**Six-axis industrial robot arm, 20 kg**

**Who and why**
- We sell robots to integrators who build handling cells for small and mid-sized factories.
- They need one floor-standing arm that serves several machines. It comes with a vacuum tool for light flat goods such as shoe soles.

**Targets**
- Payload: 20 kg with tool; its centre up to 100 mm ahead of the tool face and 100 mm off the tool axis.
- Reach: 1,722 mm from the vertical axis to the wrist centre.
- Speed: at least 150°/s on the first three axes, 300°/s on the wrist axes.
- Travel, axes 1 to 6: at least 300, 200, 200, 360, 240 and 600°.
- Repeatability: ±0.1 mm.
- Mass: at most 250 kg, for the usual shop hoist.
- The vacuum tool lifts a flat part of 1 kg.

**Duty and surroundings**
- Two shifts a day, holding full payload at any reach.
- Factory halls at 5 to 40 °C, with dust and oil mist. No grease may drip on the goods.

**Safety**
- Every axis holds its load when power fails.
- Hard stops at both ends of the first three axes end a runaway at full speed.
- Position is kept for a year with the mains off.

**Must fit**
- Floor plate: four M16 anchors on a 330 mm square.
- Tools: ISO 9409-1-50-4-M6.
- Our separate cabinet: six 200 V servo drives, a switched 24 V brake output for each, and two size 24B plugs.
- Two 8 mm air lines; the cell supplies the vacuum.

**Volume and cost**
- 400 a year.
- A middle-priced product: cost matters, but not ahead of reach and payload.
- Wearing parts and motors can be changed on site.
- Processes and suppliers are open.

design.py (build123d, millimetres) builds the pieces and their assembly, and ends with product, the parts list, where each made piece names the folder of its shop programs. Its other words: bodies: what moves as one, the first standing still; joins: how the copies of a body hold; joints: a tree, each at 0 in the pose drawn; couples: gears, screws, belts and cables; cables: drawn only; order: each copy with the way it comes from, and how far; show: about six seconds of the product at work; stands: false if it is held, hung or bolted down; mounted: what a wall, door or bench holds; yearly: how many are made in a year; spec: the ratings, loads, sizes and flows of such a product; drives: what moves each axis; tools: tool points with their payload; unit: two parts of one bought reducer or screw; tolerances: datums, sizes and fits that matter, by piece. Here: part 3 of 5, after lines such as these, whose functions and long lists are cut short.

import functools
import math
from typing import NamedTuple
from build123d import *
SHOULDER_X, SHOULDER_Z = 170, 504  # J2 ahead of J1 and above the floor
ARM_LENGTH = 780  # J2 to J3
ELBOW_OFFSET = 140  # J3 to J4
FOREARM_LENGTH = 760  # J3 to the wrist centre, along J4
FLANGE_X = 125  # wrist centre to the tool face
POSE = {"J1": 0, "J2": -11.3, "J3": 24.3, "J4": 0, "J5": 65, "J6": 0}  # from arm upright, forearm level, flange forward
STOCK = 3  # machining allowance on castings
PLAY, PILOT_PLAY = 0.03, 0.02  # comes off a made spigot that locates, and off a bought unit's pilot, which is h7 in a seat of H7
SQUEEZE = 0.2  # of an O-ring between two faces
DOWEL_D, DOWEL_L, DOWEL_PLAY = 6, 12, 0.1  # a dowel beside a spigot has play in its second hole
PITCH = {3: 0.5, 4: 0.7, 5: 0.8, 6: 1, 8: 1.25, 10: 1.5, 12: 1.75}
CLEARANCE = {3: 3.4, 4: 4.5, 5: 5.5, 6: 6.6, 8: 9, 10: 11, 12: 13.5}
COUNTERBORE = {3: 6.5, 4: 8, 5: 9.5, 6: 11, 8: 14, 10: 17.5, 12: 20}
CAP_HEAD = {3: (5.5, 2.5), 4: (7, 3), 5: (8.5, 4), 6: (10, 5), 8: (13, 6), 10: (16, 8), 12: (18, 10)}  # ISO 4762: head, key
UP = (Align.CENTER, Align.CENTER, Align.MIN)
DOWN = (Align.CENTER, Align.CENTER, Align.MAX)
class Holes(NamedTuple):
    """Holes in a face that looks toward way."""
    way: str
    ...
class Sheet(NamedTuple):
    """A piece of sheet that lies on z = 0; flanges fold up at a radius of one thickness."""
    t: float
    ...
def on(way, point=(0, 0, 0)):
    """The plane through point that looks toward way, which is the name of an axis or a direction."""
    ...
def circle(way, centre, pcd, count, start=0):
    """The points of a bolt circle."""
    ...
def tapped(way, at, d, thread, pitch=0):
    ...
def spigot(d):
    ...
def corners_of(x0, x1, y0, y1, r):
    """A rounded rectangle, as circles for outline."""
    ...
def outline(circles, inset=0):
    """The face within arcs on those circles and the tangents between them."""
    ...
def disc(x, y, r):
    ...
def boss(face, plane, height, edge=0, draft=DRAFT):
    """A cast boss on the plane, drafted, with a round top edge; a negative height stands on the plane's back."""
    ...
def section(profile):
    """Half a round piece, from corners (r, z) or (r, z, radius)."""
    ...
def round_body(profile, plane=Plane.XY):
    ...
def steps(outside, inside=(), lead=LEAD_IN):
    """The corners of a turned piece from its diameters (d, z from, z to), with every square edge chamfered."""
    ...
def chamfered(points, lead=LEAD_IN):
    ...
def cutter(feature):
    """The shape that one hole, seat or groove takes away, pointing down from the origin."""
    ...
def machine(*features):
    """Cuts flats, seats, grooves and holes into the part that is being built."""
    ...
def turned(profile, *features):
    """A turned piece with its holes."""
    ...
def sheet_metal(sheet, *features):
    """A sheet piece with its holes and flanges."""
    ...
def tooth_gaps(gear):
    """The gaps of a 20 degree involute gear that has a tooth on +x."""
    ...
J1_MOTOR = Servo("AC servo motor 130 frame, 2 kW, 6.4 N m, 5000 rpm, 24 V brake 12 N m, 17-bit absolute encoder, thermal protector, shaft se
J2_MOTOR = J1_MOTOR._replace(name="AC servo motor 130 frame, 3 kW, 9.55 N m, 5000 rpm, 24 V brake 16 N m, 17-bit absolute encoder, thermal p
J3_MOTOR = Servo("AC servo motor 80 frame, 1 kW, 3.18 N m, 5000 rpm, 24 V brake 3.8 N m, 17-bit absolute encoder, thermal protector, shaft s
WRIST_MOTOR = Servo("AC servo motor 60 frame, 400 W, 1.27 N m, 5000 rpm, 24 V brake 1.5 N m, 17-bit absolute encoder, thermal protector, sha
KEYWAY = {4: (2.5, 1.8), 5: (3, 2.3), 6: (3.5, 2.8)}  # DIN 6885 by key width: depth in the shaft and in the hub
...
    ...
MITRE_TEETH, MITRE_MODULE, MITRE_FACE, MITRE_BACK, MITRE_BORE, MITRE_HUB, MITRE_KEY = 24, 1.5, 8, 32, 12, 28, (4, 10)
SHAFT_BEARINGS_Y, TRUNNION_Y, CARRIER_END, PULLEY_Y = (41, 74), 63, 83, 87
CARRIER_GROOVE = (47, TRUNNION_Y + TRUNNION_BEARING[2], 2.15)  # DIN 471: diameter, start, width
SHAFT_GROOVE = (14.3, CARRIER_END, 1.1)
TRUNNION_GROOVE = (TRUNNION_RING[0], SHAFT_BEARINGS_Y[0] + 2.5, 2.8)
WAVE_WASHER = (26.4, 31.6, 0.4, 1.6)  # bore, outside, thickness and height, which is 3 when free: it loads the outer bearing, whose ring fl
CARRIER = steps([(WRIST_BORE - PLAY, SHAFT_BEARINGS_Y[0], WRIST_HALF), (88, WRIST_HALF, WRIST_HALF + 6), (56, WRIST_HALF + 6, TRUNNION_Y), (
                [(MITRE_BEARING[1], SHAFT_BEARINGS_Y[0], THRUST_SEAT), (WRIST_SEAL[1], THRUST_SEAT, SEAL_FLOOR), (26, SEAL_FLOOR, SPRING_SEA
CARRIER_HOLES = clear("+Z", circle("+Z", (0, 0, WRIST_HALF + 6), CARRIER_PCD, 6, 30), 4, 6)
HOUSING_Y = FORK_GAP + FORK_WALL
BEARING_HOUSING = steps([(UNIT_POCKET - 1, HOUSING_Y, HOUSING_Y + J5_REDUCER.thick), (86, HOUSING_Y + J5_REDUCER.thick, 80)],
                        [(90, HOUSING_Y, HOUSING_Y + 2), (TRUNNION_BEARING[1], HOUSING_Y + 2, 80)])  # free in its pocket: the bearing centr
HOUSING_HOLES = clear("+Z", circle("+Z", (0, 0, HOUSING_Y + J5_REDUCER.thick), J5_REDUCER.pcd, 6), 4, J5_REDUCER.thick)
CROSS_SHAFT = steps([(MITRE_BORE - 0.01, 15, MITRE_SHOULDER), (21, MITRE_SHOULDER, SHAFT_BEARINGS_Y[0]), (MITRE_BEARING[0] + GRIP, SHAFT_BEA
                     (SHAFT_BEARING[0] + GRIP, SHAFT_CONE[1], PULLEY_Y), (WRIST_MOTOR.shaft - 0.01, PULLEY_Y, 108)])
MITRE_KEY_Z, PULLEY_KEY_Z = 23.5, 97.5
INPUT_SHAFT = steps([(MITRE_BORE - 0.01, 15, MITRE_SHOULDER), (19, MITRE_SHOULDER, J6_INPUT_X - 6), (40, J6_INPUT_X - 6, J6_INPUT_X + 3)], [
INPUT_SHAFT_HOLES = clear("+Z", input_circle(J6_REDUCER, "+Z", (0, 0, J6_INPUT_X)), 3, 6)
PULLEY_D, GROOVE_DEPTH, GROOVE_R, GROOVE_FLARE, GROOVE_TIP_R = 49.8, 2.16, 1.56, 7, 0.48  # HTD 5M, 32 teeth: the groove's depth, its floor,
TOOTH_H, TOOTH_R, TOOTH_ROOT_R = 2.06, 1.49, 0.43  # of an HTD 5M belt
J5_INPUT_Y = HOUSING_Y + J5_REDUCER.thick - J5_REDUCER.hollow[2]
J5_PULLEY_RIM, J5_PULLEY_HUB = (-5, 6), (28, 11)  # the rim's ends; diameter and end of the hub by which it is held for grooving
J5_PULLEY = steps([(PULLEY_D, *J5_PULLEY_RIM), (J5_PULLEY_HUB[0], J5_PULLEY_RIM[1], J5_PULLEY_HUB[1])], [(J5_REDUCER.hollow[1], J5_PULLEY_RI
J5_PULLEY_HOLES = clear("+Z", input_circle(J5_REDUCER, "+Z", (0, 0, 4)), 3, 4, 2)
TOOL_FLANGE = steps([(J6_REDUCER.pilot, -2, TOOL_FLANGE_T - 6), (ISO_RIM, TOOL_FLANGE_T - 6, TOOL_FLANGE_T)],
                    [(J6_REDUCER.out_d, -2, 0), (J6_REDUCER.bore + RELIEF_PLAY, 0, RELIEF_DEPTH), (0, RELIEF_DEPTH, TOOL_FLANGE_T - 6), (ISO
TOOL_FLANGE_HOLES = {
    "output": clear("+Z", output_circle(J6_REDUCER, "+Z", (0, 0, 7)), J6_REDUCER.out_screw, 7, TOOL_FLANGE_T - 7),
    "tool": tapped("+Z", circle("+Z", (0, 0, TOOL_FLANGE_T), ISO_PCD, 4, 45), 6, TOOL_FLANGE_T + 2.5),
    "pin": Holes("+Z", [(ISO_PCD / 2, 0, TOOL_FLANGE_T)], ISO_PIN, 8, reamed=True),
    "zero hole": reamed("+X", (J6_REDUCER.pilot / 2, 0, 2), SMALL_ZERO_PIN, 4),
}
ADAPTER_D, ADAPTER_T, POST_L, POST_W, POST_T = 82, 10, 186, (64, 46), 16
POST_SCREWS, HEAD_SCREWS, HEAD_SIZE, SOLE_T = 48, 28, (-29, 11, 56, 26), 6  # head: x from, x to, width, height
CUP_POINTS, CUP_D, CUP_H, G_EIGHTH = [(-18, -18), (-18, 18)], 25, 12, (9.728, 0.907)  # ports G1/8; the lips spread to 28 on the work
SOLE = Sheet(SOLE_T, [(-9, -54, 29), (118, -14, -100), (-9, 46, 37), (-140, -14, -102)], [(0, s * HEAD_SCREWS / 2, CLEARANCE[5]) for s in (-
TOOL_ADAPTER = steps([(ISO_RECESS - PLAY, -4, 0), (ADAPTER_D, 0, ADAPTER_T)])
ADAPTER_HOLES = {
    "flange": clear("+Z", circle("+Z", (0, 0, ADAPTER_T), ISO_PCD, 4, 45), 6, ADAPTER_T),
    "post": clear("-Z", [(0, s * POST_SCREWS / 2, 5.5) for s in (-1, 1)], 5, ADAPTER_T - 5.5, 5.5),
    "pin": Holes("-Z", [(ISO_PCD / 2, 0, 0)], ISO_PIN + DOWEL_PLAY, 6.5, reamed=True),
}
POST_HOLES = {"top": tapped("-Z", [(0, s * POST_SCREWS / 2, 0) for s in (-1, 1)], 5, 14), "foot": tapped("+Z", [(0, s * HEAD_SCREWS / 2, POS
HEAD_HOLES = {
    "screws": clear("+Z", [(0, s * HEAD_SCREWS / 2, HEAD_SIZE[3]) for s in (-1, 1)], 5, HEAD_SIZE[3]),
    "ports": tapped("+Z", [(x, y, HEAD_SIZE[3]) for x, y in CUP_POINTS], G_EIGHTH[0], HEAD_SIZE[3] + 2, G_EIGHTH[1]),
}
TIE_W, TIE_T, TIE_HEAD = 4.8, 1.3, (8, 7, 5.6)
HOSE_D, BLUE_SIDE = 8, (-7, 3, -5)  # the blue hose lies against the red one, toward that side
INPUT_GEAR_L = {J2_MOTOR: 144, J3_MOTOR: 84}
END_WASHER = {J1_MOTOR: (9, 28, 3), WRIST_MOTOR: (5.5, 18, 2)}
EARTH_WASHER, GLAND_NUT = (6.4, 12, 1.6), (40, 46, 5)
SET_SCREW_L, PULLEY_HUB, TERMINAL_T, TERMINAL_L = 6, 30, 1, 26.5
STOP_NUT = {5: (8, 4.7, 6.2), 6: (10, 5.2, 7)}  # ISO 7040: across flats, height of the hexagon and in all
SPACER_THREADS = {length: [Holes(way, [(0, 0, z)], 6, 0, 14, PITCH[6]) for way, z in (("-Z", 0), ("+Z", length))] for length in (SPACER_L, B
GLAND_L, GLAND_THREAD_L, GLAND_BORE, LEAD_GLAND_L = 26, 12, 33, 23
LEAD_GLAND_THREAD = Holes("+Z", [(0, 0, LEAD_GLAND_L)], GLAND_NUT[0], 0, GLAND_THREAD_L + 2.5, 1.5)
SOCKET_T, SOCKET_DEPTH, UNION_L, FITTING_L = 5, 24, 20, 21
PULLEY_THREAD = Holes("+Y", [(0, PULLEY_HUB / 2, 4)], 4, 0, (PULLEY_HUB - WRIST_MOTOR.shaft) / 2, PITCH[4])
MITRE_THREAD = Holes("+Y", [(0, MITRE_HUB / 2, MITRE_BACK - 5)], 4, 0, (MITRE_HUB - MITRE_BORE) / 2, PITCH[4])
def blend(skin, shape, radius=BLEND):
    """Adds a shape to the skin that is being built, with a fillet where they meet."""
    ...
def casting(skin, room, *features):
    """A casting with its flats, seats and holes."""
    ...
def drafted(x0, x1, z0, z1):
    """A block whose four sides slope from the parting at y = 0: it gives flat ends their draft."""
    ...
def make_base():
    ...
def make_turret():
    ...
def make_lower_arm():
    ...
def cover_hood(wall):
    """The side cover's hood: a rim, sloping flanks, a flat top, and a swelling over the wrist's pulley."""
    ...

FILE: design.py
@functools.cache
def side_cover_room():
    with BuildPart() as room:
        add(cover_hood(COVER_WALL + 0.5))
        for x, y in COVER_POINTS:
            add(boss(disc(x, y, 8), Plane.XY.offset(COVER_H), -(COVER_H + STOCK + 1), draft=2), mode=Mode.SUBTRACT)
    return room.part


def make_side_cover():
    return casting(cover_hood(0), side_cover_room(), *SIDE_COVER.values())


@functools.cache
def wrist_skin():
    end = WRIST_HALF + STOCK
    with BuildPart() as skin:
        add(round_body([(0, -end - 4), (WRIST_R - 6, -end - 4), (WRIST_R, 8 - end, 6), (WRIST_R, end - 8, 6), (WRIST_R - 6, end + 4), (0, end + 4)], on("+Y")))
        blend(skin, round_body([(0, 10), (WRIST_NOSE_R - 5, 10), (WRIST_NOSE_R - 5, 56, 20), (WRIST_NOSE_R, 66, 8), (WRIST_NOSE_R, J6_SEAT + 8), (0, J6_SEAT + 8)], on("+X")))
        add(drafted(-70, J6_SEAT + STOCK + 1, -end - 1, end + 1).rotate(Axis.X, 90), mode=Mode.INTERSECT)
    return skin.part


@functools.cache
def wrist_room():
    with BuildPart() as room:
        add(round_body([(0, J5_OUTPUT_Y + 13), (46, J5_OUTPUT_Y + 13, 6), (46, WRIST_HALF - 19, 6), (30, WRIST_HALF - 12), (30, 80), (0, 80)], on("+Y")))
        add(round_body([(0, 20), (33, 20), (33, 125), (0, 125)], on("+X")))
    return room.part


def make_wrist_body():
    return casting(wrist_skin(), wrist_room(), *WRIST.values())


# ================================================================ turned pieces
def keyway(shaft, width, start, end):
    """Cuts a hub's keyway toward +x, DIN 6885."""
    with Locations((0, 0, start)):
        Box(shaft / 2 + KEYWAY[width][1], width, end - start, align=(Align.MIN, Align.CENTER, Align.MIN), mode=Mode.SUBTRACT)


def keyseat(shaft, key, z):
    """Cuts the seat of a round-ended key into a shaft, on +x."""
    with BuildSketch(on("+X", (shaft / 2 - KEYWAY[key[0]][0], 0, z))) as slot:
        SlotOverall(key[1], key[0], rotation=90)
    extrude(slot.sketch, key[0], mode=Mode.SUBTRACT)


def spur_gear(blank, gear, *features, motor=None):
    with BuildPart() as part:
        revolve(section(blank), Axis.Z)
        extrude(tooth_gaps(gear), gear.end - gear.start, dir=(0, 0, 1), mode=Mode.SUBTRACT)
        machine(*features)
        if motor:
            keyway(motor.shaft, motor.key[0], 0, gear.end)
    return part.part


def ring_groove(d, start, width):
    """Cuts the groove of a circlip or an O-ring into a shaft."""
    with BuildSketch(Plane.XY.offset(start)) as ring:
        Circle(d / 2 + 3)
        Circle(d / 2, mode=Mode.SUBTRACT)
    extrude(ring.sketch, width, mode=Mode.SUBTRACT)

def make_j1_guide_tube():
    with BuildPart() as part:
        revolve(section(J1_TUBE), Axis.Z)
        ring_groove(*TUBE_GROOVE)
        machine(J1_TUBE_HOLES)
    return part.part


def make_j1_tube_bush():
    return turned(J1_BUSH)


def make_j4_tube_bush():
    return turned(J4_BUSH)


def make_stop_pin():
    return turned(STOP_PIN, STOP_PIN_HOLE)


def make_j1_centre_gear():
    return spur_gear(J1_GEAR_BLANK, J1_GEAR, J1_GEAR_HOLES)


def make_j1_pinion():
    return spur_gear(J1_PINION_BLANK, J1_PINION, motor=J1_MOTOR)


def make_j4_centre_gear():
    return spur_gear(J4_GEAR_BLANK, J4_GEAR, J4_GEAR_HOLES)


def make_j4_pinion():
    return spur_gear(J4_PINION_BLANK, J4_PINION, motor=WRIST_MOTOR)


def make_j4_guide_tube():
    return turned(J4_TUBE)


def make_j4_output_hub():
    return turned(J4_HUB, *J4_HUB_HOLES.values())


def make_nose_cap():
    return turned(NOSE_CAP, NOSE_HOLES)


def make_neck():
    return turned(NECK, *NECK_HOLES.values())


def make_wrist_trunnion():
    with BuildPart() as part:
        revolve(section(CARRIER), Axis.Z)
        ring_groove(*CARRIER_GROOVE)
        ring_groove(*TRUNNION_GROOVE)
        machine(CARRIER_HOLES)
    return part.part


def make_bearing_housing():
    return turned(BEARING_HOUSING, HOUSING_HOLES)


def make_j6_cross_shaft():
    with BuildPart() as part:
        revolve(section(CROSS_SHAFT), Axis.Z)
        ring_groove(*SHAFT_GROOVE)
        keyseat(MITRE_BORE, MITRE_KEY, MITRE_KEY_Z)
        keyseat(WRIST_MOTOR.shaft, WRIST_MOTOR.key, PULLEY_KEY_Z)
    return part.part


def make_j6_input_shaft():
    with BuildPart() as part:
        revolve(section(INPUT_SHAFT), Axis.Z)
        keyseat(MITRE_BORE, MITRE_KEY, MITRE_KEY_Z)
        machine(INPUT_SHAFT_HOLES)
    return part.part


def belt_groove():
    """One groove, on +x: a round floor, flared flanks and rounded tips."""
    rim, flare = PULLEY_D / 2, math.radians(GROOVE_FLARE)
    floor = rim - GROOVE_DEPTH + GROOVE_R
    with BuildSketch(mode=Mode.PRIVATE) as wheel:
        Circle(rim)
        add(outline([(floor, 0, GROOVE_R), (floor + 5, 0, GROOVE_R + 5 * math.sin(flare))]), mode=Mode.SUBTRACT)
        fillet(wheel.vertices().group_by(Axis.X)[-1], GROOVE_TIP_R)
    return (disc(0, 0, rim) - wheel.sketch).face()


def belt_grooves(start, end):
    with BuildSketch(Plane.XY.offset(start)) as grooves:
        with PolarLocations(0, PULLEY_TEETH, 180 / PULLEY_TEETH):
            add(belt_groove())
    extrude(grooves.sketch, end - start, mode=Mode.SUBTRACT)


def make_j5_pulley():
    with BuildPart() as part:
        revolve(section(J5_PULLEY), Axis.Z)
        belt_grooves(*J5_PULLEY_RIM)
        machine(J5_PULLEY_HOLES)
    return part.part


def make_tool_flange():
    return turned(TOOL_FLANGE, *TOOL_FLANGE_HOLES.values())


def make_tool_adapter():
    return turned(TOOL_ADAPTER, *ADAPTER_HOLES.values())


# ================================================================ milled and sheet pieces
def make_tool_post():
    with BuildPart() as part:
        with BuildSketch(Plane.YZ):
            Trapezoid(POST_W[0], POST_L, math.degrees(math.atan2(POST_L, (POST_W[0] - POST_W[1]) / 2)), align=(Align.CENTER, Align.MIN))
        extrude(amount=POST_T / 2, both=True)
        machine(*POST_HOLES.values())
    return part.part


def make_j1_stop():
    with BuildPart() as part:
        with BuildSketch(Plane.YZ) as tee:
            for size in (J1_STOP_FOOT, J1_STOP_BLADE):
                Rectangle(*size, align=(Align.CENTER, Align.MIN))
            roots = tee.vertices().sort_by_distance((0, J1_STOP_FOOT[1]))[:2]
            fillet(tee.vertices() - roots, 2)
            fillet(tee.vertices().sort_by_distance((0, J1_STOP_FOOT[1]))[:2], 8.5)
        extrude(amount=J1_STOP_L / 2, both=True)
        machine(*J1_STOP_HOLES.values())
    return part.part


def make_j3_stop():
    """Its x and y are the lower arm's x and z."""
    with BuildPart() as part:
        extrude(outline(J3_STOP_OUTLINE), J3_STOP_H, dir=(0, 0, -1))
        machine(J3_STOP_HOLES)
        with Locations(*BUMPER_FACES):
            add(cutter(BUMPER_THREAD), mode=Mode.SUBTRACT)
    return part.part


def make_tool_head():
    x0, x1, width, height = HEAD_SIZE
    with BuildPart() as part:
        extrude(outline(corners_of(x0, x1, -width / 2, width / 2, 5)), height)
        machine(*HEAD_HOLES.values())
    return part.part


def make_tool_plate():
    return sheet_metal(SOLE)


def make_connector_plate():
    return sheet_metal(CONNECTOR_PLATE, SOCKET_THREADS)


def make_connector_plate_gasket():
    return sheet_metal(GASKET)


def make_battery_lid_gasket():
    return sheet_metal(LID_GASKET)


def make_top_cover():
    return sheet_metal(TOP_COVER)


def make_neck_grommet():
    with BuildPart() as part:
        with BuildSketch():
            Circle(GROMMET_D / 2)
            for lead, angle in GROMMET_ANGLES.items():
                with PolarLocations(GROMMET_R, 1, angle):
                    Circle(LEAD_D[lead] / 2, mode=Mode.SUBTRACT)
                    Rectangle(GROMMET_D / 2, GROMMET_SLIT, align=(Align.MIN, Align.CENTER), mode=Mode.SUBTRACT)
        extrude(amount=GROMMET_T)
    return part.part


def make_gland_insert():
    with BuildPart() as part:
        with BuildSketch():
            Circle(INSERT_D / 2)
            for lead, place in IN_CORE.items():
                with Locations(place):
                    Circle((LEAD_D[lead] - INSERT_GRIP) / 2, mode=Mode.SUBTRACT)
        extrude(amount=INSERT_T)
    return part.part


def make_battery_lid():
    return sheet_metal(BATTERY_LID)


def make_harness_guard():
    return sheet_metal(GUARD, *GUARD_HOLES.values())


def make_rating_plate():
    return sheet_metal(RATING_PLATE)


def make_side_plate():
    return sheet_metal(SIDE_PLATE_SHEET)


def make_zero_gauge():
    return sheet_metal(ZERO_GAUGE, GAUGE_PIN_HOLE, GAUGE_DOWEL_HOLES)


def make_motor_plate():
    return sheet_metal(MOTOR_PLATE, *MOTOR_PLATE_CUTS.values())


def make_tension_bracket():
    return sheet_metal(TENSION_BRACKET, BRACKET_THREAD)


def make_battery_board():
    return sheet_metal(Sheet(BOARD_T, corners_of(-BOARD_W / 2, BOARD_W / 2, -BOARD_L / 2, BOARD_L / 2, 3), [(x, y, BOARD_HOLE) for x, y in BOARD_POINTS] + HOLDER_HOLES))


# ================================================================ bought pieces
def tube(outer, inner, start, end):
    return round_body([(inner / 2, start), (outer / 2, start), (outer / 2, end), (inner / 2, end)])


def hexagon(across, start, end, mode=Mode.ADD):
    with BuildSketch(Plane.XY.offset(start)) as shape:
        RegularPolygon(across / 2, 6, major_radius=False)
    extrude(shape.sketch, end - start, mode=mode)


def motor_frame(motor, start, end):
    """A length of a motor's square frame, with its corners hollowed for the flange screws."""
    with BuildSketch(Plane.XY.offset(start)) as frame:
        Rectangle(motor.flange - 2, motor.flange - 2)
        chamfer(frame.vertices(), 0.1 * motor.flange)
        with PolarLocations(motor.pcd / 2, 4, 45):
            Circle(COUNTERBORE[motor.screw] / 2 + 2, mode=Mode.SUBTRACT)
    extrude(frame.sketch, end - start)


def plug_places(motor):
    """The tips of a motor's power and encoder plugs."""
    return (motor.flange / 2 + motor.plug, motor.flange / 6, -motor.body + motor.flange / 6), (motor.flange / 3 + motor.plug, 0, motor.cap / 2 - motor.length)


def motor_ring(motor):
    """The O-ring round a motor's pilot: bore, cord."""
    return motor.pilot + 2, 2 if motor.pilot > 100 else 1.5


@functools.cache
def make_motor_stator(motor):
    bore, cord = motor_ring(motor)
    with BuildPart() as part:
        with BuildSketch():
            RectangleRounded(motor.flange, motor.flange, motor.flange / 12)
            with PolarLocations(motor.pcd / 2, 4, 45):
                Circle(CLEARANCE[motor.screw] / 2, mode=Mode.SUBTRACT)
        extrude(amount=-motor.thick)
        motor_frame(motor, -motor.body, -motor.thick)
        add(round_body(steps([(spigot(motor.pilot), -1, motor.spigot)])))
        add(tube(bore + 2.7 * cord, bore, (SQUEEZE - 1) * cord, 0), mode=Mode.SUBTRACT)
        add(round_body(steps([(motor.flange / 4, -motor.plug - 4, 0)]), on("+X", plug_places(motor)[0])))
        add(tube(0.56 * motor.flange + 1.2, 0, 8 - motor.body, -motor.thick - 10), mode=Mode.SUBTRACT)  # the air gap
        Hole(motor.shaft / 2 + 2.3)
    return part.part


@functools.cache
def make_motor_brake(motor):
    with BuildPart() as part:
        motor_frame(motor, -motor.body - motor.brake, -motor.body)
        chamfer(part.faces().sort_by(Axis.Z)[0].edges(), 1.5)
        add(tube(0.6 * motor.flange + 1, 0, -motor.body - 14.4, -motor.body - 9.6), mode=Mode.SUBTRACT)  # the brake disc's room
        Hole(motor.shaft / 2 + 2.3)
    return part.part


@functools.cache
def make_motor_encoder(motor):
    r, seat = motor.flange / 3, motor.cap - motor.length
    with BuildPart() as part:
        revolve(section([(0, -motor.length), (r, -motor.length, 4), (r, seat), (0, seat)]), Axis.Z)
        add(round_body(steps([(motor.flange / 5, -motor.plug - 4, 0)]), on("+X", plug_places(motor)[1])))
        add(tube(r + 2, 0, seat - 9, seat), mode=Mode.SUBTRACT)  # the code disc's room
    return part.part


def end_thread(motor):
    return Holes("+Z", [(0, 0, motor.reach)], motor.end_screw, 3 * motor.end_screw, 3 * motor.end_screw, PITCH[motor.end_screw])


def plain_holes(holes):
    """Cuts a bought piece's tapped holes, plain at their major diameter."""
    with Locations(*[on(holes.way, p).location for p in holes.at]):
        Cylinder(holes.d / 2, holes.thread, align=DOWN, mode=Mode.SUBTRACT)


def key_z(motor):
    return motor.reach - 3 - motor.key[1] / 2


@functools.cache
def make_motor_rotor(motor):
    journal, seat = motor.shaft + 4, motor.cap - motor.length
    with BuildPart() as part:
        revolve(section(steps([(motor.flange / 3, seat - 7, seat - 5), (journal, seat - 5, -motor.body - 14), (0.6 * motor.flange, -motor.body - 14, -motor.body - 10), (journal, -motor.body - 10, 9 - motor.body),
                               (0.56 * motor.flange, 9 - motor.body, -motor.thick - 11), (journal, -motor.thick - 11, motor.shoulder), (motor.shaft - 0.01, motor.shoulder, motor.reach)], lead=0.3)), Axis.Z)
        keyseat(motor.shaft, motor.key, key_z(motor))
        plain_holes(end_thread(motor))
    return part.part


def pilot_ring(unit):
    """The O-ring in a reducer's pilot: bore, cord, place."""
    cord = 2.5 if unit.pilot > 150 else 2
    return unit.pilot - math.floor(2 * (1 - SQUEEZE) * cord), cord, -6


def thread_depth(unit, d):
    return 2 * d + 1 if is_cycloidal(unit) else WAVE_THREAD * d


def output_threads(unit):
    return tapped("+Z", output_circle(unit, "+Z", (0, 0, unit.out)), unit.out_screw, thread_depth(unit, unit.out_screw))


def input_threads(unit):
    return tapped("-Z", input_circle(unit, "-Z", (0, 0, unit.hollow[2])), unit.hollow[4], thread_depth(unit, unit.hollow[4]))


def is_cycloidal(unit):
    return unit.name.startswith("cycloidal")


def make_reducer_case(unit):
    bore, cord, z = pilot_ring(unit)
    body = min(unit.pilot, unit.pcd - CAP_HEAD[unit.screw][0] - 2) - PLAY
    inside = [(unit.out_d + 0.6, -unit.depth, unit.top)] if is_cycloidal(unit) else [(unit.bore + 0.6, -unit.depth, 2), (unit.out_d + 0.6, 2, unit.top)]
    with BuildPart() as part:
        revolve(section(steps([(spigot(unit.pilot), -unit.depth, 0), (unit.flange, 0, unit.thick), (body, unit.thick, unit.top)], inside)), Axis.Z)
        add(tube(unit.pilot + 1, bore, z - 0.68 * cord, z + 0.68 * cord), mode=Mode.SUBTRACT)
        with PolarLocations(unit.pcd / 2, unit.count):
            Hole(CLEARANCE[unit.screw] / 2)
    return part.part


def make_reducer_output(unit):
    start = -unit.depth if is_cycloidal(unit) else 2.3
    inside = [(unit.bore + 0.6, start, 12), (unit.hollow[0], 12, unit.out)] if unit is J1_REDUCER else [(unit.bore + 0.6, start, unit.out)]
    with BuildPart() as part:
        revolve(section(steps([(spigot(unit.out_d), start, unit.out)], inside)), Axis.Z)
        plain_holes(output_threads(unit))
        if unit is J1_REDUCER:
            with PolarLocations(unit.out_pcd / 2, 1, -DRAIN_ANGLE):
                Hole(DRAIN_D / 2)  # the grease's way past a crank shaft
    return part.part


def make_reducer_input(unit):
    """The hollow input shaft; its teeth or its wave generator lie inside the unit."""
    bore, end_d, end, *_ = unit.hollow
    neck, top = (end + 18, 11.5) if is_cycloidal(unit) else (-unit.depth - 0.4, unit.out + WAVE_SHAFT_PROUD)
    with BuildPart() as part:
        revolve(section(steps([(end_d - PLAY, end, neck), (unit.bore, neck, top)], [(bore, end, top)], 0.3)), Axis.Z)
        plain_holes(input_threads(unit))
    return part.part


def make_input_gear(unit, motor):
    """A cycloidal reducer's input gear, in the frame of the motor on which it is keyed."""
    length = INPUT_GEAR_L[motor]
    outside = [(unit.bore - 5, motor.shoulder, motor.reach + 10), (motor.shaft + 3, motor.reach + 10, length - 12), (unit.bore - 2, length - 12, length)]
    with BuildPart() as part:
        revolve(section(steps(outside, [(motor.shaft, motor.shoulder, motor.reach + 1), (CLEARANCE[motor.end_screw], motor.reach + 1, length)])), Axis.Z)
        keyway(motor.shaft, motor.key[0], motor.shoulder, motor.reach)
    return part.part


def make_bearing_ring(size, outer):
    """One ring of a ball bearing; the outer one is drawn with the seals and the track of the balls, which run in the inner one's groove."""
    bore, outside, width = size
    split, land = bore + 0.32 * (outside - bore), outside - 0.3 * (outside - bore)
    profile = steps([(outside, 0, width)], [(land, 0, 0.8), (split + 0.2, 0.8, width - 0.8), (land, width - 0.8, width)], 0.3) if outer else steps([(split, 0, width)], [(bore, 0, width)], 0.3)
    with BuildPart() as part:
        revolve(section(profile), Axis.Z)
        with Locations((0, 0, width / 2)):
            Torus((bore + outside) / 4, 0.15 * (outside - bore) + (0 if outer else PLAY), mode=Mode.ADD if outer else Mode.SUBTRACT)
    return part.part


def make_shaft_seal(size):
    """Its air side lies on z = 0."""
    r, room, w = size[0] / 2, (size[1] - size[0]) / 2, size[2]
    ring = [(0.93, 0), (1, 0.1), (1, 0.9), (0.93, 1), (0.76, 1), (0.72, 0.95), (0.72, 0.28)]
    lip = [(0.3, 0.28), (0.25, 0.42), (0.36, 0.6), (0.36, 0.88), (0.23, 0.95), (0, 0.72), (0.2, 0.28), (0.22, 0)]
    return turned([(r + a * room, b * w) for a, b in ring] + [(r + a * w, b * w) for a, b in lip])


def make_o_ring(bore, cord):
    with BuildPart() as part:
        Torus((bore + cord) / 2, cord / 2)
    return part.part


def make_circlip(groove, thickness, width):
    with BuildPart() as part:
        with BuildSketch():
            Circle(groove / 2 + width)
            Circle(groove / 2, mode=Mode.SUBTRACT)
            Rectangle(groove, 2, align=(Align.MIN, Align.CENTER), mode=Mode.SUBTRACT)
        extrude(amount=thickness)
    return part.part


@functools.cache
def make_key(width, length):
    """Lies along z, with its underside on x = 0."""
    with BuildPart() as part:
        with BuildSketch(on("+X")):
            SlotOverall(length, width, rotation=90)
        extrude(amount=width)
    return part.part


@functools.cache
def make_cap_screw(d, length):
    head, key = CAP_HEAD[d]
    tip = min(0.12 * d, 0.6)
    with BuildPart() as part:
        revolve(section([(0, -length), (d / 2 - tip, -length), (d / 2, tip - length), (d / 2, 0), (head / 2, 0), (head / 2, 0.9 * d), (head / 2 - 0.09 * d, d), (0, d)]), Axis.Z)
        hexagon(key, 0.45 * d, d, Mode.SUBTRACT)
    return part.part


@functools.cache
def make_set_screw():
    with BuildPart() as part:
        Cylinder(2, SET_SCREW_L, align=DOWN)
        hexagon(2, -2.5, 0, Mode.SUBTRACT)
    return part.part


def make_tension_screw():
    with BuildPart() as part:
        Cylinder(2, PUSH_L, align=DOWN)
        hexagon(7, 0, 2.8)
    return part.part


def make_nut(d, across, height):
    with BuildPart() as part:
        hexagon(across, 0, height)
        Hole(d / 2)
    return part.part


def make_stop_nut(d):
    """A nut with a nylon insert."""
    across, height, overall = STOP_NUT[d]
    with BuildPart() as part:
        hexagon(across, 0, height)
        Cylinder(0.47 * across, overall, align=UP)
        Hole(d / 2)
    return part.part


def make_spacer(length):
    with BuildPart() as part:
        hexagon(10, 0, length)
        for holes in SPACER_THREADS[length]:
            plain_holes(holes)
    return part.part

def make_ring_terminal():
    """Its wire leaves along +x."""
    bore, outside, _ = EARTH_WASHER
    with BuildPart() as part:
        extrude(outline([(0, 0, outside / 2), (13, 0, 2.5)]), TERMINAL_T)
        add(on("+X", (0, 0, 2.8)).location * tube(6.7, 4.2, 13, TERMINAL_L))
        Hole(bore / 2)
    return part.part


def make_washer(bore, outside, thickness):
    return turned([(bore / 2, 0), (outside / 2, 0), (outside / 2, thickness), (bore / 2, thickness)])


def make_cable_tie(circles):
    """A strap drawn closed round these circles, with its head on the last one."""
    x, y, r = circles[-1]
    with BuildPart() as tie:
        with BuildSketch():
            add(outline(circles, -TIE_T))
            add(outline(circles), mode=Mode.SUBTRACT)
        extrude(amount=TIE_W / 2, both=True)
        with Locations((x, y + (r + TIE_HEAD[2] / 2 + 0.3) * (1 if y > 0 else -1))):
            Box(TIE_HEAD[0], TIE_HEAD[2], TIE_HEAD[1])
    return tie.part


def make_dowel(d, length):
    return turned(steps([(d, 0, length)], lead=min(d / 10, 0.6)))


def make_wave_washer():
    """Drawn at its working height."""
    bore, outside, thickness, height = WAVE_WASHER
    wave = lambda d: Edge.make_spline([(x, y, (height - thickness) * (1 + math.cos(3 * math.atan2(y, x))) / 2) for x, y, _ in circle("+Z", (0, 0, 0), d, 36)], periodic=True)
    with BuildPart() as part:
        extrude(Face.make_surface_from_curves(wave(bore), wave(outside)), thickness, dir=(0, 0, 1))
    return part.part


def make_fork_plug():
    rim, wall, depth = FORK_PLUG
    return turned(steps([(DRIVER_HOLE + 1, -depth, 0), (rim, 0, wall)], [(DRIVER_HOLE - 2 * wall, -depth, 0), (0, 0, wall)]))


def make_standoff():
    return make_washer(3, STANDOFF_D, STANDOFF_L)


def make_grease_plug():
    with BuildPart() as part:
        revolve(section(steps([(PLUG_D, -PLUG_L, 0), (14, 0, 4)])), Axis.Z)
        hexagon(5, -1, 4, Mode.SUBTRACT)
    return part.part


def make_buffer():
    return make_washer(STOP_PIN_D, BUFFER_D, BUFFER_L)


def make_bumper(height):
    stud, length = BUMPER_STUD
    return turned(chamfered([(0, -length), (stud / 2, -length), (stud / 2, 0), (BUMPER_D / 2, 0), (BUMPER_D / 2, height, 3), (0, height)]))


def make_conduit_clamp(bore):
    """Drawn shut. Its screw stands on the origin; the conduit runs along y."""
    r, reach = clamp_size(bore)
    with BuildPart() as part:
        with BuildSketch(Plane.XZ):
            with Locations((-reach, r)):
                Circle(r)
            with Locations((8, 0.0)):
                Rectangle(reach + 2, CLAMP_T, align=(Align.MAX, Align.MIN))
            with Locations((-reach, r)):
                Circle(bore / 2, mode=Mode.SUBTRACT)
        extrude(amount=7.5, both=True)
        Hole(CLEARANCE[6] / 2)
    return part.part


def make_conduit_gland():
    with BuildPart() as part:
        revolve(section(steps([(GLAND_NUT[0], -GLAND_THREAD_L, 0), (47, 0, GLAND_L)], [(GLAND_BORE, -GLAND_THREAD_L, 4), (CONDUIT_D + 1, 4, GLAND_L)], 1)), Axis.Z)
    return part.part


def make_lead_gland():
    """The strain relief under the conduit's gland."""
    with BuildPart() as part:
        revolve(section(steps([(GLAND_NUT[0], -GLAND_THREAD_L, 0), (47, 0, LEAD_GLAND_L)], [(GLAND_BORE, -GLAND_THREAD_L, INSERT_FLOOR), (INSERT_SEAT, INSERT_FLOOR, LEAD_GLAND_L)])), Axis.Z)
        plain_holes(LEAD_GLAND_THREAD)
    return part.part


def make_socket(columns, rows, pin):
    """A bulkhead housing with its insert."""
    with BuildPart() as part:
        with BuildSketch():
            RectangleRounded(43, 140, 4)
            with GridLocations(*SOCKET_HOLES, 2, 2):
                Circle(CLEARANCE[4] / 2, mode=Mode.SUBTRACT)
        extrude(amount=SOCKET_T)
        extrude(outline(corners_of(-21, 21, -59, 59, 5)), 29)
        extrude(outline(corners_of(-17, 17, -52, 52, 2)), SOCKET_DEPTH, dir=(0, 0, -1))
        with Locations((0, 0, 29)):
            Box(35, 111, 14, align=DOWN, mode=Mode.SUBTRACT)
        with Locations((0, 0, 15)):
            with GridLocations(30 / columns, 100 / rows, columns, rows):
                Box(pin, pin, 10, align=UP)
    return part.part


def make_air_union():
    with BuildPart() as part:
        revolve(section(steps([(UNION_NUT[0], -UNION_L, 0), (15, 0, 20)])), Axis.Z)
        hexagon(17, 0, 6)
        Hole(HOSE_D / 2 + 0.1)
    return part.part


def make_push_in_fitting():
    with BuildPart() as part:
        revolve(section(steps([(G_EIGHTH[0], -6, 0), (13, 0, FITTING_L)], [(5, -6, 4), (HOSE_D + 0.2, 4, FITTING_L)])), Axis.Z)
        with BuildSketch():
            RegularPolygon(7, 6, major_radius=False)
            Circle(6, mode=Mode.SUBTRACT)
        extrude(amount=6)
    return part.part


def make_suction_cup():
    r = CUP_D / 2
    return turned([(2, -SOLE_T - 7), (G_EIGHTH[0] / 2, -SOLE_T - 7), (G_EIGHTH[0] / 2, 0), (7, 0), (7, 7), (r, CUP_H - 0.6), (r, CUP_H), (r - 1.5, CUP_H), (2, 8)])


def make_pulley(flanged):
    """The motors' pulleys guide the belts; the driven ones have no flanges, so that a slack belt slides on from the side."""
    teeth = (9.5, 20.5) if flanged else (8, 22)
    rim = [(55, 8, teeth[0]), (PULLEY_D, *teeth), (55, teeth[1], 22)] if flanged else [(PULLEY_D, *teeth)]
    with BuildPart() as part:
        revolve(section(steps([(PULLEY_HUB, 0, 8), *rim], [(WRIST_MOTOR.shaft, 0, 22)], 0.2)), Axis.Z)
        belt_grooves(*teeth)
        keyway(WRIST_MOTOR.shaft, WRIST_MOTOR.key[0], 0, 22)
        plain_holes(PULLEY_THREAD._replace(thread=PULLEY_HUB / 2))
    return part.part


def make_belt(teeth):
    """Round the motor's pulley at the origin and the wrist's on +x."""
    r, span = PULLEY_TEETH * BELT_PITCH / math.tau, (teeth - PULLEY_TEETH) * BELT_PITCH / 2

    def point(s, out):
        if s > span + math.pi * r:
            x, y = point(s - span - math.pi * r, out)
            return span - x, -y
        angle = max(s - span, 0) / r
        return min(s, span) + (r + out) * math.sin(angle), (r + out) * math.cos(angle)
    land = PULLEY_D / 2 - r + 0.02
    centre = TOOTH_H - TOOTH_R
    root = math.sqrt((TOOTH_R + TOOTH_ROOT_R) ** 2 - (centre - TOOTH_ROOT_R) ** 2)
    share = TOOTH_R / (TOOTH_R + TOOTH_ROOT_R)
    half = [(root, 0), (root - TOOTH_ROOT_R * math.sqrt(0.5), TOOTH_ROOT_R * (1 - math.sqrt(0.5))), (share * root, centre + share * (TOOTH_ROOT_R - centre))]  # the root's fillet: along the belt, and depth
    teeth_at = [[point((k + 0.5) * BELT_PITCH + u, land - depth) for u, depth in [*((-u, depth) for u, depth in half), (0, TOOTH_H), *half[::-1]]] for k in range(teeth)]
    edges = [edge for a, b in zip(teeth_at, teeth_at[1:] + teeth_at[:1]) for edge in (*(Edge.make_three_point_arc(*a[k:k + 3]) for k in (0, 2, 4)), Edge.make_line(a[-1], b[0]))]
    with BuildPart() as part:
        with BuildSketch():
            with Locations((span / 2, 0)):
                SlotCenterToCenter(span, 2 * (r + 1.2))
            add(Face(Wire(edges)), mode=Mode.SUBTRACT)
        extrude(amount=BELT_W / 2, both=True)
    return part.part


def make_mitre_gear():
    """Its cone's apex lies at the origin, with a tooth on +x."""
    r, m, s = MITRE_TEETH * MITRE_MODULE / 2, MITRE_MODULE, math.sqrt(0.5)
    toe = 1 - MITRE_FACE * s / r
    back = lambda h, scale=1: ((r + h * s) * scale, (r - h * s) * scale)
    flank = [(-1.25 * m, 0.36 * m), (-0.6 * m, 0.6 * m), (0, 0.85 * m), (1.2 * m, 1.42 * m)]  # height over the pitch cone, half the gap
    gap = lambda scale: Face(Wire.make_polygon([(back(h, scale)[0], w * scale, back(h, scale)[1]) for h, w in flank + [(h, -w) for h, w in flank[::-1]]]))
    with BuildPart() as part:
        revolve(section([(MITRE_BORE / 2, back(-2.5 * m, toe)[1]), back(-2.5 * m, toe), back(m, toe), back(m), back(-3 * m), (MITRE_HUB / 2, back(-3 * m)[1]), (MITRE_HUB / 2, MITRE_BACK), (MITRE_BORE / 2, MITRE_BACK)]), Axis.Z)
        with PolarLocations(0, MITRE_TEETH, 180 / MITRE_TEETH):
            add(Solid.make_loft([gap(toe - 0.1).outer_wire(), gap(1.1).outer_wire()], ruled=True), mode=Mode.SUBTRACT)
        keyway(MITRE_BORE, MITRE_KEY[0], 0, MITRE_BACK)
        plain_holes(MITRE_THREAD._replace(thread=MITRE_HUB / 2))
    return part.part


# ================================================================ where everything stands
def at(frame, way, point=(0, 0, 0), turn=0):
    """The place at that point of a frame, looking toward way and turned about it."""
    return frame * on(way, point).location * Rot(0, 0, turn)


def up(frame, z):
    return frame * Pos(0, 0, z)


def over(frame, holes, lift=0):
    """The places lift above the mouths of these holes."""
    return [up(at(frame, holes.way, p), lift) for p in holes.at]


def under(frame, holes, grip):
    """The places of screws that come through these holes from the far side."""
    return [place * Rot(180, 0, 0) for place in over(frame, holes, -grip)]


def on_circle(frame, points):
    return [frame * Pos(p) for p in points]


def across_hoses(place, heading, blue=BLUE_SIDE):
    """The plane across the red hose at that place, with the blue hose on its x axis."""
    way = Vector(heading).normalized()
    return Plane(place, Vector(blue) - way * way.dot(Vector(blue)), way)


def key_at(frame, shaft, key, z):
    return frame * Pos(shaft / 2 - KEYWAY[key[0]][0], 0, z)


WORLD = Location()
ARM_AT = Pos(SHOULDER_X, 0, SHOULDER_Z) * Rot(0, POSE["J2"], 0)
ELBOW_AT = ARM_AT * Pos(0, 0, ARM_LENGTH) * Rot(0, POSE["J3"], 0) * Pos(0, 0, ELBOW_OFFSET)
FORK_AT = ELBOW_AT * Pos(FOREARM_LENGTH, 0, 0)
WRIST_AT = FORK_AT * Rot(0, POSE["J5"], 0)
TOOL_AT = at(WRIST_AT, "+X", (FLANGE_X, 0, 0))
FRAME = {"base": WORLD, "turret": WORLD, "lower arm": ARM_AT, "elbow": ELBOW_AT, "forearm": ELBOW_AT, "wrist": WRIST_AT, "flange": TOOL_AT}
PANEL_AT = at(WORLD, "-X", (BOX_END - GASKET_T, 0, PANEL_Z))
LID_AT = Pos(LID_X, 0, LID_Z + GASKET_T)
BOARD_AT = at(LID_AT, "-Z", (0, 0, LID_T - STANDOFF_L))
GUARD_AT = at(WORLD, "-Y", (0, J2_SEAT, 0))
PLATE_AT = at(ELBOW_AT, "-Y", (SIDE_PLATE_AT[0], SIDE_PLATE_Y, SIDE_PLATE_AT[1]))
GLAND_PLACE = PLATE_AT * Pos(*GLAND_AT, SIDE_PLATE_T)
REAR_COVER_AT = at(ELBOW_AT, "-X", (ELBOW_BACK, 0, REAR_COVER_Z))
J3_COVER_AT = at(ELBOW_AT, "+Y", (0, J3_COVER_Y, -ELBOW_OFFSET))
HUB_AT, NECK_AT = at(ELBOW_AT, "+X", (J4_OUTPUT_X, 0, 0)), at(ELBOW_AT, "+X", (NECK_X, 0, 0))
SIDE_WAY = {"J5": "-Y", "J6": "+Y"}
COVER_AT = {axis: at(ELBOW_AT, way, (0, WRIST_SIDE[axis] * FOREARM_HALF, 0)) for axis, way in SIDE_WAY.items()}
GUIDE_AT = at(GUARD_AT, "-Y", GUARD_HOLES["guide"].at[0], -90)
SPACER_PLACE = at(WORLD, "+Y", (SPACER_AT[0], J2_SEAT, SPACER_AT[1]), 180 - SPACER_TILT)
BRANCH_SPACER_PLACE = at(WORLD, "+Y", (BRANCH_SPACER_AT[0], J2_SEAT, BRANCH_SPACER_AT[1]))
CLAMPS_AT = [up(SPACER_PLACE, SPACER_L), *over(ARM_AT, ARM["clamp screws"])]
BUNDLE_CLAMP_AT, BRANCH_CLAMP_AT = at(WORLD, "-Z", BASE["clamp screw"].at[0], -90), up(BRANCH_SPACER_PLACE, BRANCH_SPACER_L)
EARTH_AT = at(WORLD, "-Z", (*EARTH_POINT, BOX_CEILING), 180)
TERMINAL_AT = up(EARTH_AT, EARTH_WASHER[2])
UNIONS_AT = on_circle(PANEL_AT, [(x, y, PANEL_T) for x, y in AIR_POINTS])
J3_STOP_AT = at(ARM_AT, "-Y", (0, J3_STOP_Y, 0))
BUMPERS_AT = [J3_STOP_AT * face.location for face in BUMPER_FACES]
BUFFERS_AT = over(WORLD, TURRET["J1 stop screws"], STOP_PIN_SEAT) + over(WORLD, TURRET["J2 stop screws"], STOP_PIN_SEAT)
DOWELS_AT = [*over(ELBOW_AT, ELBOW["dowels"], -DOWEL_L / 2), *over(up(TOOL_AT, -TOOL_FLANGE_T), TOOL_FLANGE_HOLES["pin"], -7),
             *over(HUB_AT, J4_HUB_HOLES["dowel"], -DOWEL_L / 2), *over(NECK_AT, NECK_HOLES["forearm dowel"], -DOWEL_L / 2)]
J4_TUBE_AT = up(HUB_AT, COLLAR_SEAT + J4_TUBE_COLLAR[1] - J4_TUBE_L)
PLUGS_AT = [place for frame, ports in [(WORLD, TURRET["J1 grease"]), (WORLD, TURRET["J2 grease"]), (ARM_AT, ARM["grease"]), (ELBOW_AT, GEAR_CASE["grease inlet"]), (ELBOW_AT, GEAR_CASE["grease outlet"]),
                                       (WORLD, BASE["J1 grease"]), (ARM_AT, ARM["J2 grease"]), (ELBOW_AT, ELBOW["J3 grease"]), (WRIST_AT, WRIST["grease inlet"]), (WRIST_AT, WRIST["grease outlet"])] for place in over(frame, ports)]

MOTORS = {"J1": J1_MOTOR, "J2": J2_MOTOR, "J3": J3_MOTOR, "J4": WRIST_MOTOR, "J5": WRIST_MOTOR, "J6": WRIST_MOTOR}
REDUCERS = {"J1": J1_REDUCER, "J2": J2_REDUCER, "J3": J3_REDUCER, "J4": J4_REDUCER, "J5": J5_REDUCER, "J6": J6_REDUCER}
MOTOR_FACE = {"J1": at(WORLD, "-Z", J1_MOTOR_AT), "J2": at(WORLD, "-Y", (SHOULDER_X, J2_MOTOR_Y, SHOULDER_Z)), "J3": at(ELBOW_AT, "-Y", (0, J3_MOTOR_Y, -ELBOW_OFFSET)),
              "J4": at(ELBOW_AT, "+X", J4_MOTOR_AT), **{axis: place * Pos(MOTOR_X[axis], 0, 0) for axis, place in COVER_AT.items()}}
PLUG_TURN = {"J1": 90, "J2": 180, "J3": 0, "J4": 90, "J5": 90, "J6": -90}
ROTOR_TURN = {"J1": 180 - J1_MOTOR_ANGLE - 180 / J1_PINION.teeth, "J4": -90 - 180 / J4_PINION.teeth}  # a gap faces the centre gear
STATOR_AT = {axis: place * Rot(0, 0, PLUG_TURN[axis]) for axis, place in MOTOR_FACE.items()}
ROTOR_AT = {axis: place * Rot(0, 0, ROTOR_TURN.get(axis, 0)) for axis, place in MOTOR_FACE.items()}
CASE_AT = {"J1": at(WORLD, "-Z", (0, 0, TURRET_SEAT), J1_CASE_TURN), "J2": at(WORLD, "-Y", (SHOULDER_X, J2_SEAT, SHOULDER_Z)), "J3": at(ARM_AT, "+Y", (0, J3_SEAT, ARM_LENGTH)),
           "J4": at(ELBOW_AT, "+X", (J4_SEAT, 0, 0)), "J5": at(FORK_AT, "+Y", (0, -HOUSING_Y - J5_REDUCER.thick, 0)), "J6": at(WRIST_AT, "+X", (J6_SEAT, 0, 0))}
OUTPUT_TURN = {"J1": -J1_CASE_TURN, "J2": -POSE["J2"], "J3": POSE["J3"], "J5": POSE["J5"]}
INPUT_TURN = {"J1": -J1_MOTOR_ANGLE - J1_CASE_TURN, "J4": 90, "J5": 0, "J6": POSE["J5"] + 180 / MITRE_TEETH}
OUTPUT_AT = {axis: place * Rot(0, 0, OUTPUT_TURN.get(axis, 0)) for axis, place in CASE_AT.items()}
INPUT_AT = {axis: CASE_AT[axis] * Rot(0, 0, turn) for axis, turn in INPUT_TURN.items()}
J1_GEAR_AT, J4_GEAR_AT = at(WORLD, "+Z", (0, 0, J1_GEAR_Z), J1_MOTOR_ANGLE), at(ELBOW_AT, "+X", (J4_GEAR_X, 0, 0), INPUT_TURN["J4"])
PINION_END = {"J1": J1_MOTOR.shoulder + J1_PINION.end, "J4": WRIST_MOTOR.shoulder + J4_PINION.end}
TRUNNION_AT, CROSS_AT, INPUT_SHAFT_AT = at(WRIST_AT, "+Y"), at(FORK_AT, "+Y"), at(WRIST_AT, "+X", turn=INPUT_TURN["J6"])
J5_PULLEY_AT = at(FORK_AT, "-Y", (0, -J5_INPUT_Y, 0))
PULLEYS_AT = [up(ROTOR_AT[axis], PULLEY_Y - FOREARM_HALF) for axis in WRIST_SIDE] + [up(CROSS_AT, PULLEY_Y)]
BRACKET_AT = {axis: MOTOR_FACE[axis] * Pos(PUSH_X, PUSH_Z, 0) for axis in WRIST_SIDE}
FLANGE_AT, POST_AT, HEAD_AT = up(TOOL_AT, -TOOL_FLANGE_T), up(TOOL_AT, ADAPTER_T), up(TOOL_AT, ADAPTER_T + POST_L)
SOLE_AT = up(HEAD_AT, HEAD_SIZE[3])
SET_SCREWS_AT = [over(place, PULLEY_THREAD, SET_SCREW_L - PULLEY_THREAD.thread)[0] for place in PULLEYS_AT] + [over(place, MITRE_THREAD, SET_SCREW_L - MITRE_THREAD.thread)[0] for place in (CROSS_AT, INPUT_SHAFT_AT)]


def case_screws(axis):
    return on_circle(CASE_AT[axis], case_circle(REDUCERS[axis], "+Z", (0, 0, REDUCERS[axis].thick)))


def motor_screws(axis):
    return [at(MOTOR_FACE[axis], "-Z", p) for p in motor_circle(MOTORS[axis], "+Z", (0, 0, -MOTORS[axis].thick))]


SCREWS = {  # socket cap screws: thread, length, places
    "Connector plate screw": (5, 14, over(WORLD, BASE["panel screws"], GASKET_T + PANEL_T)),
    "Socket screw": (4, 10, over(PANEL_AT, SOCKET_THREADS, SOCKET_T)),
    "Earth screw": (6, 20, over(WORLD, BASE["earth screw"])),
    "Battery lid screw": (4, 14, over(WORLD, BASE["lid screws"], GASKET_T + LID_T)),
    "J1 stop screw": (12, 30, over(WORLD, BASE["stop screws"], J1_STOP_GRIP)),
    "Board screw": (3, 6, on_circle(BOARD_AT, [(x, y, BOARD_T) for x, y in BOARD_POINTS])),
    "J1 tube screw": (5, 16, over(Pos(0, 0, TUBE_FOOT), J1_TUBE_HOLES)),
    "J1 output screw": (12, 50, over(WORLD, BASE["output screws"])),
    "J1 case screw": (10, 40, case_screws("J1")),
    "J1 gear screw, thread lock": (6, 25, over(J1_GEAR_AT, J1_GEAR_HOLES)),
    "J1 pinion screw, thread lock": (8, 20, [up(ROTOR_AT["J1"], PINION_END["J1"] + END_WASHER[J1_MOTOR][2])]),
    "J1 motor screw": (8, 25, motor_screws("J1")),
    "Buffer screw": (STOP_PIN_SCREW, 90, [up(place, STOP_PIN_GRIP) for place in BUFFERS_AT]),
    "Guard screw": (6, 12, over(WORLD, TURRET["guard screws"], GUARD_T)),
    "Rating plate screw": (3, 4, over(GUARD_AT, GUARD_HOLES["rating plate"], RATING_PLATE.t)),
    "Clamp screw": (6, 12, [up(place, CLAMP_T) for place in (*CLAMPS_AT, BUNDLE_CLAMP_AT, BRANCH_CLAMP_AT)]),
    "Spacer screw": (6, 12, [GUARD_AT * Pos(x, y, GUARD_T) for x, y in (SPACER_AT, BRANCH_SPACER_AT)]),
    "Guide screw": (6, 16, [up(GUIDE_AT, CLAMP_T)]),
    "J2 case screw": (10, 40, case_screws("J2")),
    "J2 draw screw, thread lock": (8, 110, [up(ROTOR_AT["J2"], INPUT_GEAR_L[J2_MOTOR])]),
    "J2 motor screw": (8, 25, motor_screws("J2")),
    "J2 output screw": (10, 40, over(ARM_AT, ARM["output screws"])),
    "J3 stop screw": (12, 35, over(J3_STOP_AT, J3_STOP_HOLES)),
    "J3 case screw": (8, 40, case_screws("J3")),
    "J3 output screw, thread lock": (10, 35, over(ELBOW_AT, ELBOW["output screws"], J3_WASHER[2])),
    "J3 draw screw, thread lock": (6, 65, [up(ROTOR_AT["J3"], INPUT_GEAR_L[J3_MOTOR])]),
    "J3 motor screw": (6, 20, motor_screws("J3")),
    "J3 cover screw": (4, 16, over(J3_COVER_AT, J3_COVER["screws"])),
    "Rear cover screw": (5, 16, over(REAR_COVER_AT, REAR_COVER["screws"])),
    "Blanking screw": (8, 10, over(ELBOW_AT, ELBOW["far pad holes"])),
    "Side plate screw, thread lock": (5, 12, over(ELBOW_AT, ELBOW["plate screws"], SIDE_PLATE_T)),
    "Gear case screw": (8, 35, over(ELBOW_AT, GEAR_CASE["screws"])),
    "Gauge screw": (4, 10, over(ELBOW_AT, GEAR_CASE["gauge screws"], GAUGE_T)),
    "J4 pinion screw, thread lock": (5, 12, [up(ROTOR_AT["J4"], PINION_END["J4"] + END_WASHER[WRIST_MOTOR][2])]),
    "J4 motor screw, thread sealant": (5, 16, motor_screws("J4")),
    "J4 gear screw, thread lock": (4, 20, over(J4_GEAR_AT, J4_GEAR_HOLES)),
    "Nose cap screw": (5, 30, over(CASE_AT["J4"], NOSE_HOLES)),
    "J4 output screw": (5, 25, over(HUB_AT, J4_HUB_HOLES["output"])),
    "Neck screw": (8, 25, under(NECK_AT, NECK_HOLES["hub"], NECK_FLOOR)),
    "Forearm screw": (6, 25, under(NECK_AT, NECK_HOLES["forearm"], 13)),
    "Top cover screw": (4, 10, over(ELBOW_AT, FOREARM["top screws"], TOP_COVER.t)),
    "J5 case screw": (4, 16, over(ELBOW_AT, FORK["J5"]["unit screws"], J5_REDUCER.thick)),
    "J5 output screw": (4, 16, over(WRIST_AT, WRIST["output screws"])),
    "J5 pulley screw, thread lock": (3, 8, over(J5_PULLEY_AT, J5_PULLEY_HOLES)),
    "Trunnion screw": (4, 14, over(TRUNNION_AT, CARRIER_HOLES)),
    "Housing screw": (4, 16, over(CROSS_AT, HOUSING_HOLES)),

    "Input shaft screw, thread lock": (3, 10, under(INPUT_SHAFT_AT, INPUT_SHAFT_HOLES, 6)),
    "J6 case screw": (3, 16, case_screws("J6")),
    "J6 output screw": (4, 12, over(FLANGE_AT, TOOL_FLANGE_HOLES["output"])),
    **{f"{axis} motor screw": (5, 20, motor_screws(axis)) for axis in WRIST_SIDE},
    **{f"{axis} plate screw": (5, 12, over(ELBOW_AT, FORK[axis]["plate screws"], PLATE_T)) for axis in WRIST_SIDE},
    **{f"{axis} bracket screw": (4, 10, over(ELBOW_AT, FORK[axis]["bracket screws"], BRACKET_T)) for axis in WRIST_SIDE},
    **{f"{axis} cover screw": (4, 20, over(COVER_AT[axis], SIDE_COVER["screws"])) for axis in WRIST_SIDE},
    "Adapter screw": (6, 20, over(TOOL_AT, ADAPTER_HOLES["flange"])),
    "Post screw": (5, 16, over(TOOL_AT, ADAPTER_HOLES["post"])),
    "Tool plate screw": (5, 45, over(HEAD_AT, HEAD_HOLES["screws"], SOLE_T)),
}


def screws(name):
    d, length, places = SCREWS[name]
    return [place * make_cap_screw(d, length) for place in places]


def each(places, piece):
    return [place * piece for place in places]


def in_recess(face, ring):
    """The place of an O-ring that lies on the floor of its recess in that face."""
    return up(face, (SQUEEZE - 0.5) * ring[1])


def motor_ring_at(axis):
    return in_recess(MOTOR_FACE[axis], motor_ring(MOTORS[axis]))


def output_ring_at(axis, ring):
    return in_recess(at(CASE_AT[axis], "-Z", (0, 0, REDUCERS[axis].out)), ring)


def pilot_ring_at(axis):
    return up(CASE_AT[axis], pilot_ring(REDUCERS[axis])[2])


def motor_key_at(axis):
    return key_at(ROTOR_AT[axis], MOTORS[axis].shaft, MOTORS[axis].key, key_z(MOTORS[axis]))


WRIST_AXES = ("J4", "J5", "J6")

if __name__ == "__main__":
    assembly = Compound(children=[
        Location() * make_base(),  # Base-1
        up(PANEL_AT, -GASKET_T) * make_connector_plate_gasket(),  # Connector plate gasket-1
        PANEL_AT * make_connector_plate(),  # Connector plate-1
        PANEL_AT * Pos(SOCKET_Y[0], 0, PANEL_T) * make_socket(*POWER_PINS),  # Power socket-1
        PANEL_AT * Pos(SOCKET_Y[1], 0, PANEL_T) * make_socket(*SIGNAL_PINS),  # Signal socket-1
        *each(UNIONS_AT, make_air_union()),  # Air union
        *each([at(place, "-Z", (0, 0, -PANEL_T)) for place in UNIONS_AT], make_nut(*UNION_NUT)),  # Union nut
        EARTH_AT * make_washer(*EARTH_WASHER),  # Earth washer-1
        TERMINAL_AT * make_ring_terminal(),  # Earth terminal-1
        up(TERMINAL_AT, TERMINAL_T) * make_nut(6, *STOP_NUT[6][:2]),  # Earth nut-1
        BUNDLE_CLAMP_AT * make_conduit_clamp(BUNDLE_D),  # Harness clamp-1
        Pos(-J1_STOP_R, 0, J1_STOP_Z) * make_j1_stop(),  # J1 stop-1
        Pos(-J1_STOP_R, 0, J1_STOP_Z - SHEAR_PIN[1] / 2) * make_dowel(*SHEAR_PIN),  # J1 stop dowel-1
        in_recess(Pos(DRAIN_AT), DRAIN_RING) * make_o_ring(*DRAIN_RING),  # J1 drain O-ring-1
        up(LID_AT, -GASKET_T) * make_battery_lid_gasket(),  # Battery lid gasket-1
        LID_AT * make_battery_lid(),  # Battery lid-1
        *each([at(LID_AT, "-Z", (x, y, LID_T)) for x, y in BOARD_POINTS], make_standoff()),  # Standoff
        BOARD_AT * make_battery_board(),  # Battery board-1
        Pos(0, 0, TUBE_FOOT) * make_j1_guide_tube(),  # J1 guide tube-1
        Pos(0, 0, TUBE_TOP) * make_j1_tube_bush(),  # J1 tube bush-1
        Pos(0, 0, TUBE_FOOT + TUBE_GROOVE[1] + TUBE_GROOVE[2] / 2) * make_o_ring(*TUBE_RING),  # J1 tube O-ring-1
        CASE_AT["J1"] * make_reducer_case(J1_REDUCER),  # J1 reducer case-1
        OUTPUT_AT["J1"] * make_reducer_output(J1_REDUCER),  # J1 reducer output-1
        INPUT_AT["J1"] * make_reducer_input(J1_REDUCER),  # J1 reducer input-1
        pilot_ring_at("J1") * make_o_ring(*pilot_ring(J1_REDUCER)[:2]),  # J1 reducer O-ring-1
        J1_GEAR_AT * make_j1_centre_gear(),  # J1 centre gear-1
        Pos(0, 0, CENTRE_BEARING_Z) * make_bearing_ring(CENTRE_BEARING, outer=False),  # Centre bearing inner ring-1
        Pos(0, 0, CENTRE_BEARING_Z) * make_bearing_ring(CENTRE_BEARING, outer=True),  # Centre bearing outer ring-1
        at(WORLD, "-Z", (0, 0, TURRET["seal seat"].at[2] + TURRET["seal seat"].depth)) * make_shaft_seal(J1_SEAL),  # J1 tube seal-1
        Location() * make_turret(),  # Turret-1
        STATOR_AT["J1"] * make_motor_stator(J1_MOTOR),  # J1 motor stator-1
        STATOR_AT["J1"] * make_motor_brake(J1_MOTOR),  # J1 motor brake-1
        STATOR_AT["J1"] * make_motor_encoder(J1_MOTOR),  # J1 motor encoder-1
        ROTOR_AT["J1"] * make_motor_rotor(J1_MOTOR),  # J1 motor rotor-1
        up(ROTOR_AT["J1"], J1_MOTOR.shoulder) * make_j1_pinion(),  # J1 pinion-1
        up(ROTOR_AT["J1"], PINION_END["J1"]) * make_washer(*END_WASHER[J1_MOTOR]),  # J1 pinion washer-1
        *each([motor_key_at("J1"), motor_key_at("J2")], make_key(*J1_MOTOR.key)),  # Key 6x32
        *each([motor_ring_at("J1"), motor_ring_at("J2")], make_o_ring(*motor_ring(J1_MOTOR))),  # Large motor O-ring
        *each(BUFFERS_AT, make_buffer()),  # Buffer
        *each(BUFFERS_AT, make_stop_pin()),  # Stop pin
        *each(PLUGS_AT, make_grease_plug()),  # Grease plug
        GUARD_AT * make_harness_guard(),  # Harness guard-1
        GUARD_AT * Pos(*RATING_AT, GUARD_T) * make_rating_plate(),  # Rating plate-1
        *each(CLAMPS_AT, make_conduit_clamp(CONDUIT_D)),  # Conduit clamp
        SPACER_PLACE * make_spacer(SPACER_L),  # Clamp spacer-1
        BRANCH_SPACER_PLACE * make_spacer(BRANCH_SPACER_L),  # Lead clamp spacer-1
        BRANCH_CLAMP_AT * make_conduit_clamp(BRANCH_D),  # Lead clamp-1
        GUIDE_AT * make_conduit_clamp(GUIDE_D),  # Conduit guide-1
        at(GUIDE_AT, "-Z", (0, 0, -GUARD_T)) * make_stop_nut(6),  # Clamp nut-1
        CASE_AT["J2"] * make_reducer_case(J2_REDUCER),  # J2 reducer case-1
        OUTPUT_AT["J2"] * make_reducer_output(J2_REDUCER),  # J2 reducer output-1
        ROTOR_AT["J2"] * make_input_gear(J2_REDUCER, J2_MOTOR),  # J2 reducer input-1
        pilot_ring_at("J2") * make_o_ring(*pilot_ring(J2_REDUCER)[:2]),  # J2 reducer O-ring-1
        STATOR_AT["J2"] * make_motor_stator(J2_MOTOR),  # J2 motor stator-1
        STATOR_AT["J2"] * make_motor_brake(J2_MOTOR),  # J2 motor brake-1
        STATOR_AT["J2"] * make_motor_encoder(J2_MOTOR),  # J2 motor encoder-1
        ROTOR_AT["J2"] * make_motor_rotor(J2_MOTOR),  # J2 motor rotor-1
        ARM_AT * make_lower_arm(),  # Lower arm-1
        *each([output_ring_at(axis, OUTPUT_RING) for axis in ("J2", "J3")], make_o_ring(*OUTPUT_RING)),  # Output O-ring
        J3_STOP_AT * make_j3_stop(),  # J3 stop-1
        BUMPERS_AT[0] * make_bumper(STOP_PAD_L),  # Stop pad-1
        BUMPERS_AT[1] * make_bumper(BUMPER_L),  # Bumper-1
        CASE_AT["J3"] * make_reducer_case(J3_REDUCER),  # J3 reducer case-1
        OUTPUT_AT["J3"] * make_reducer_output(J3_REDUCER),  # J3 reducer output-1
        ROTOR_AT["J3"] * make_input_gear(J3_REDUCER, J3_MOTOR),  # J3 reducer input-1
        pilot_ring_at("J3") * make_o_ring(*pilot_ring(J3_REDUCER)[:2]),  # J3 reducer O-ring-1
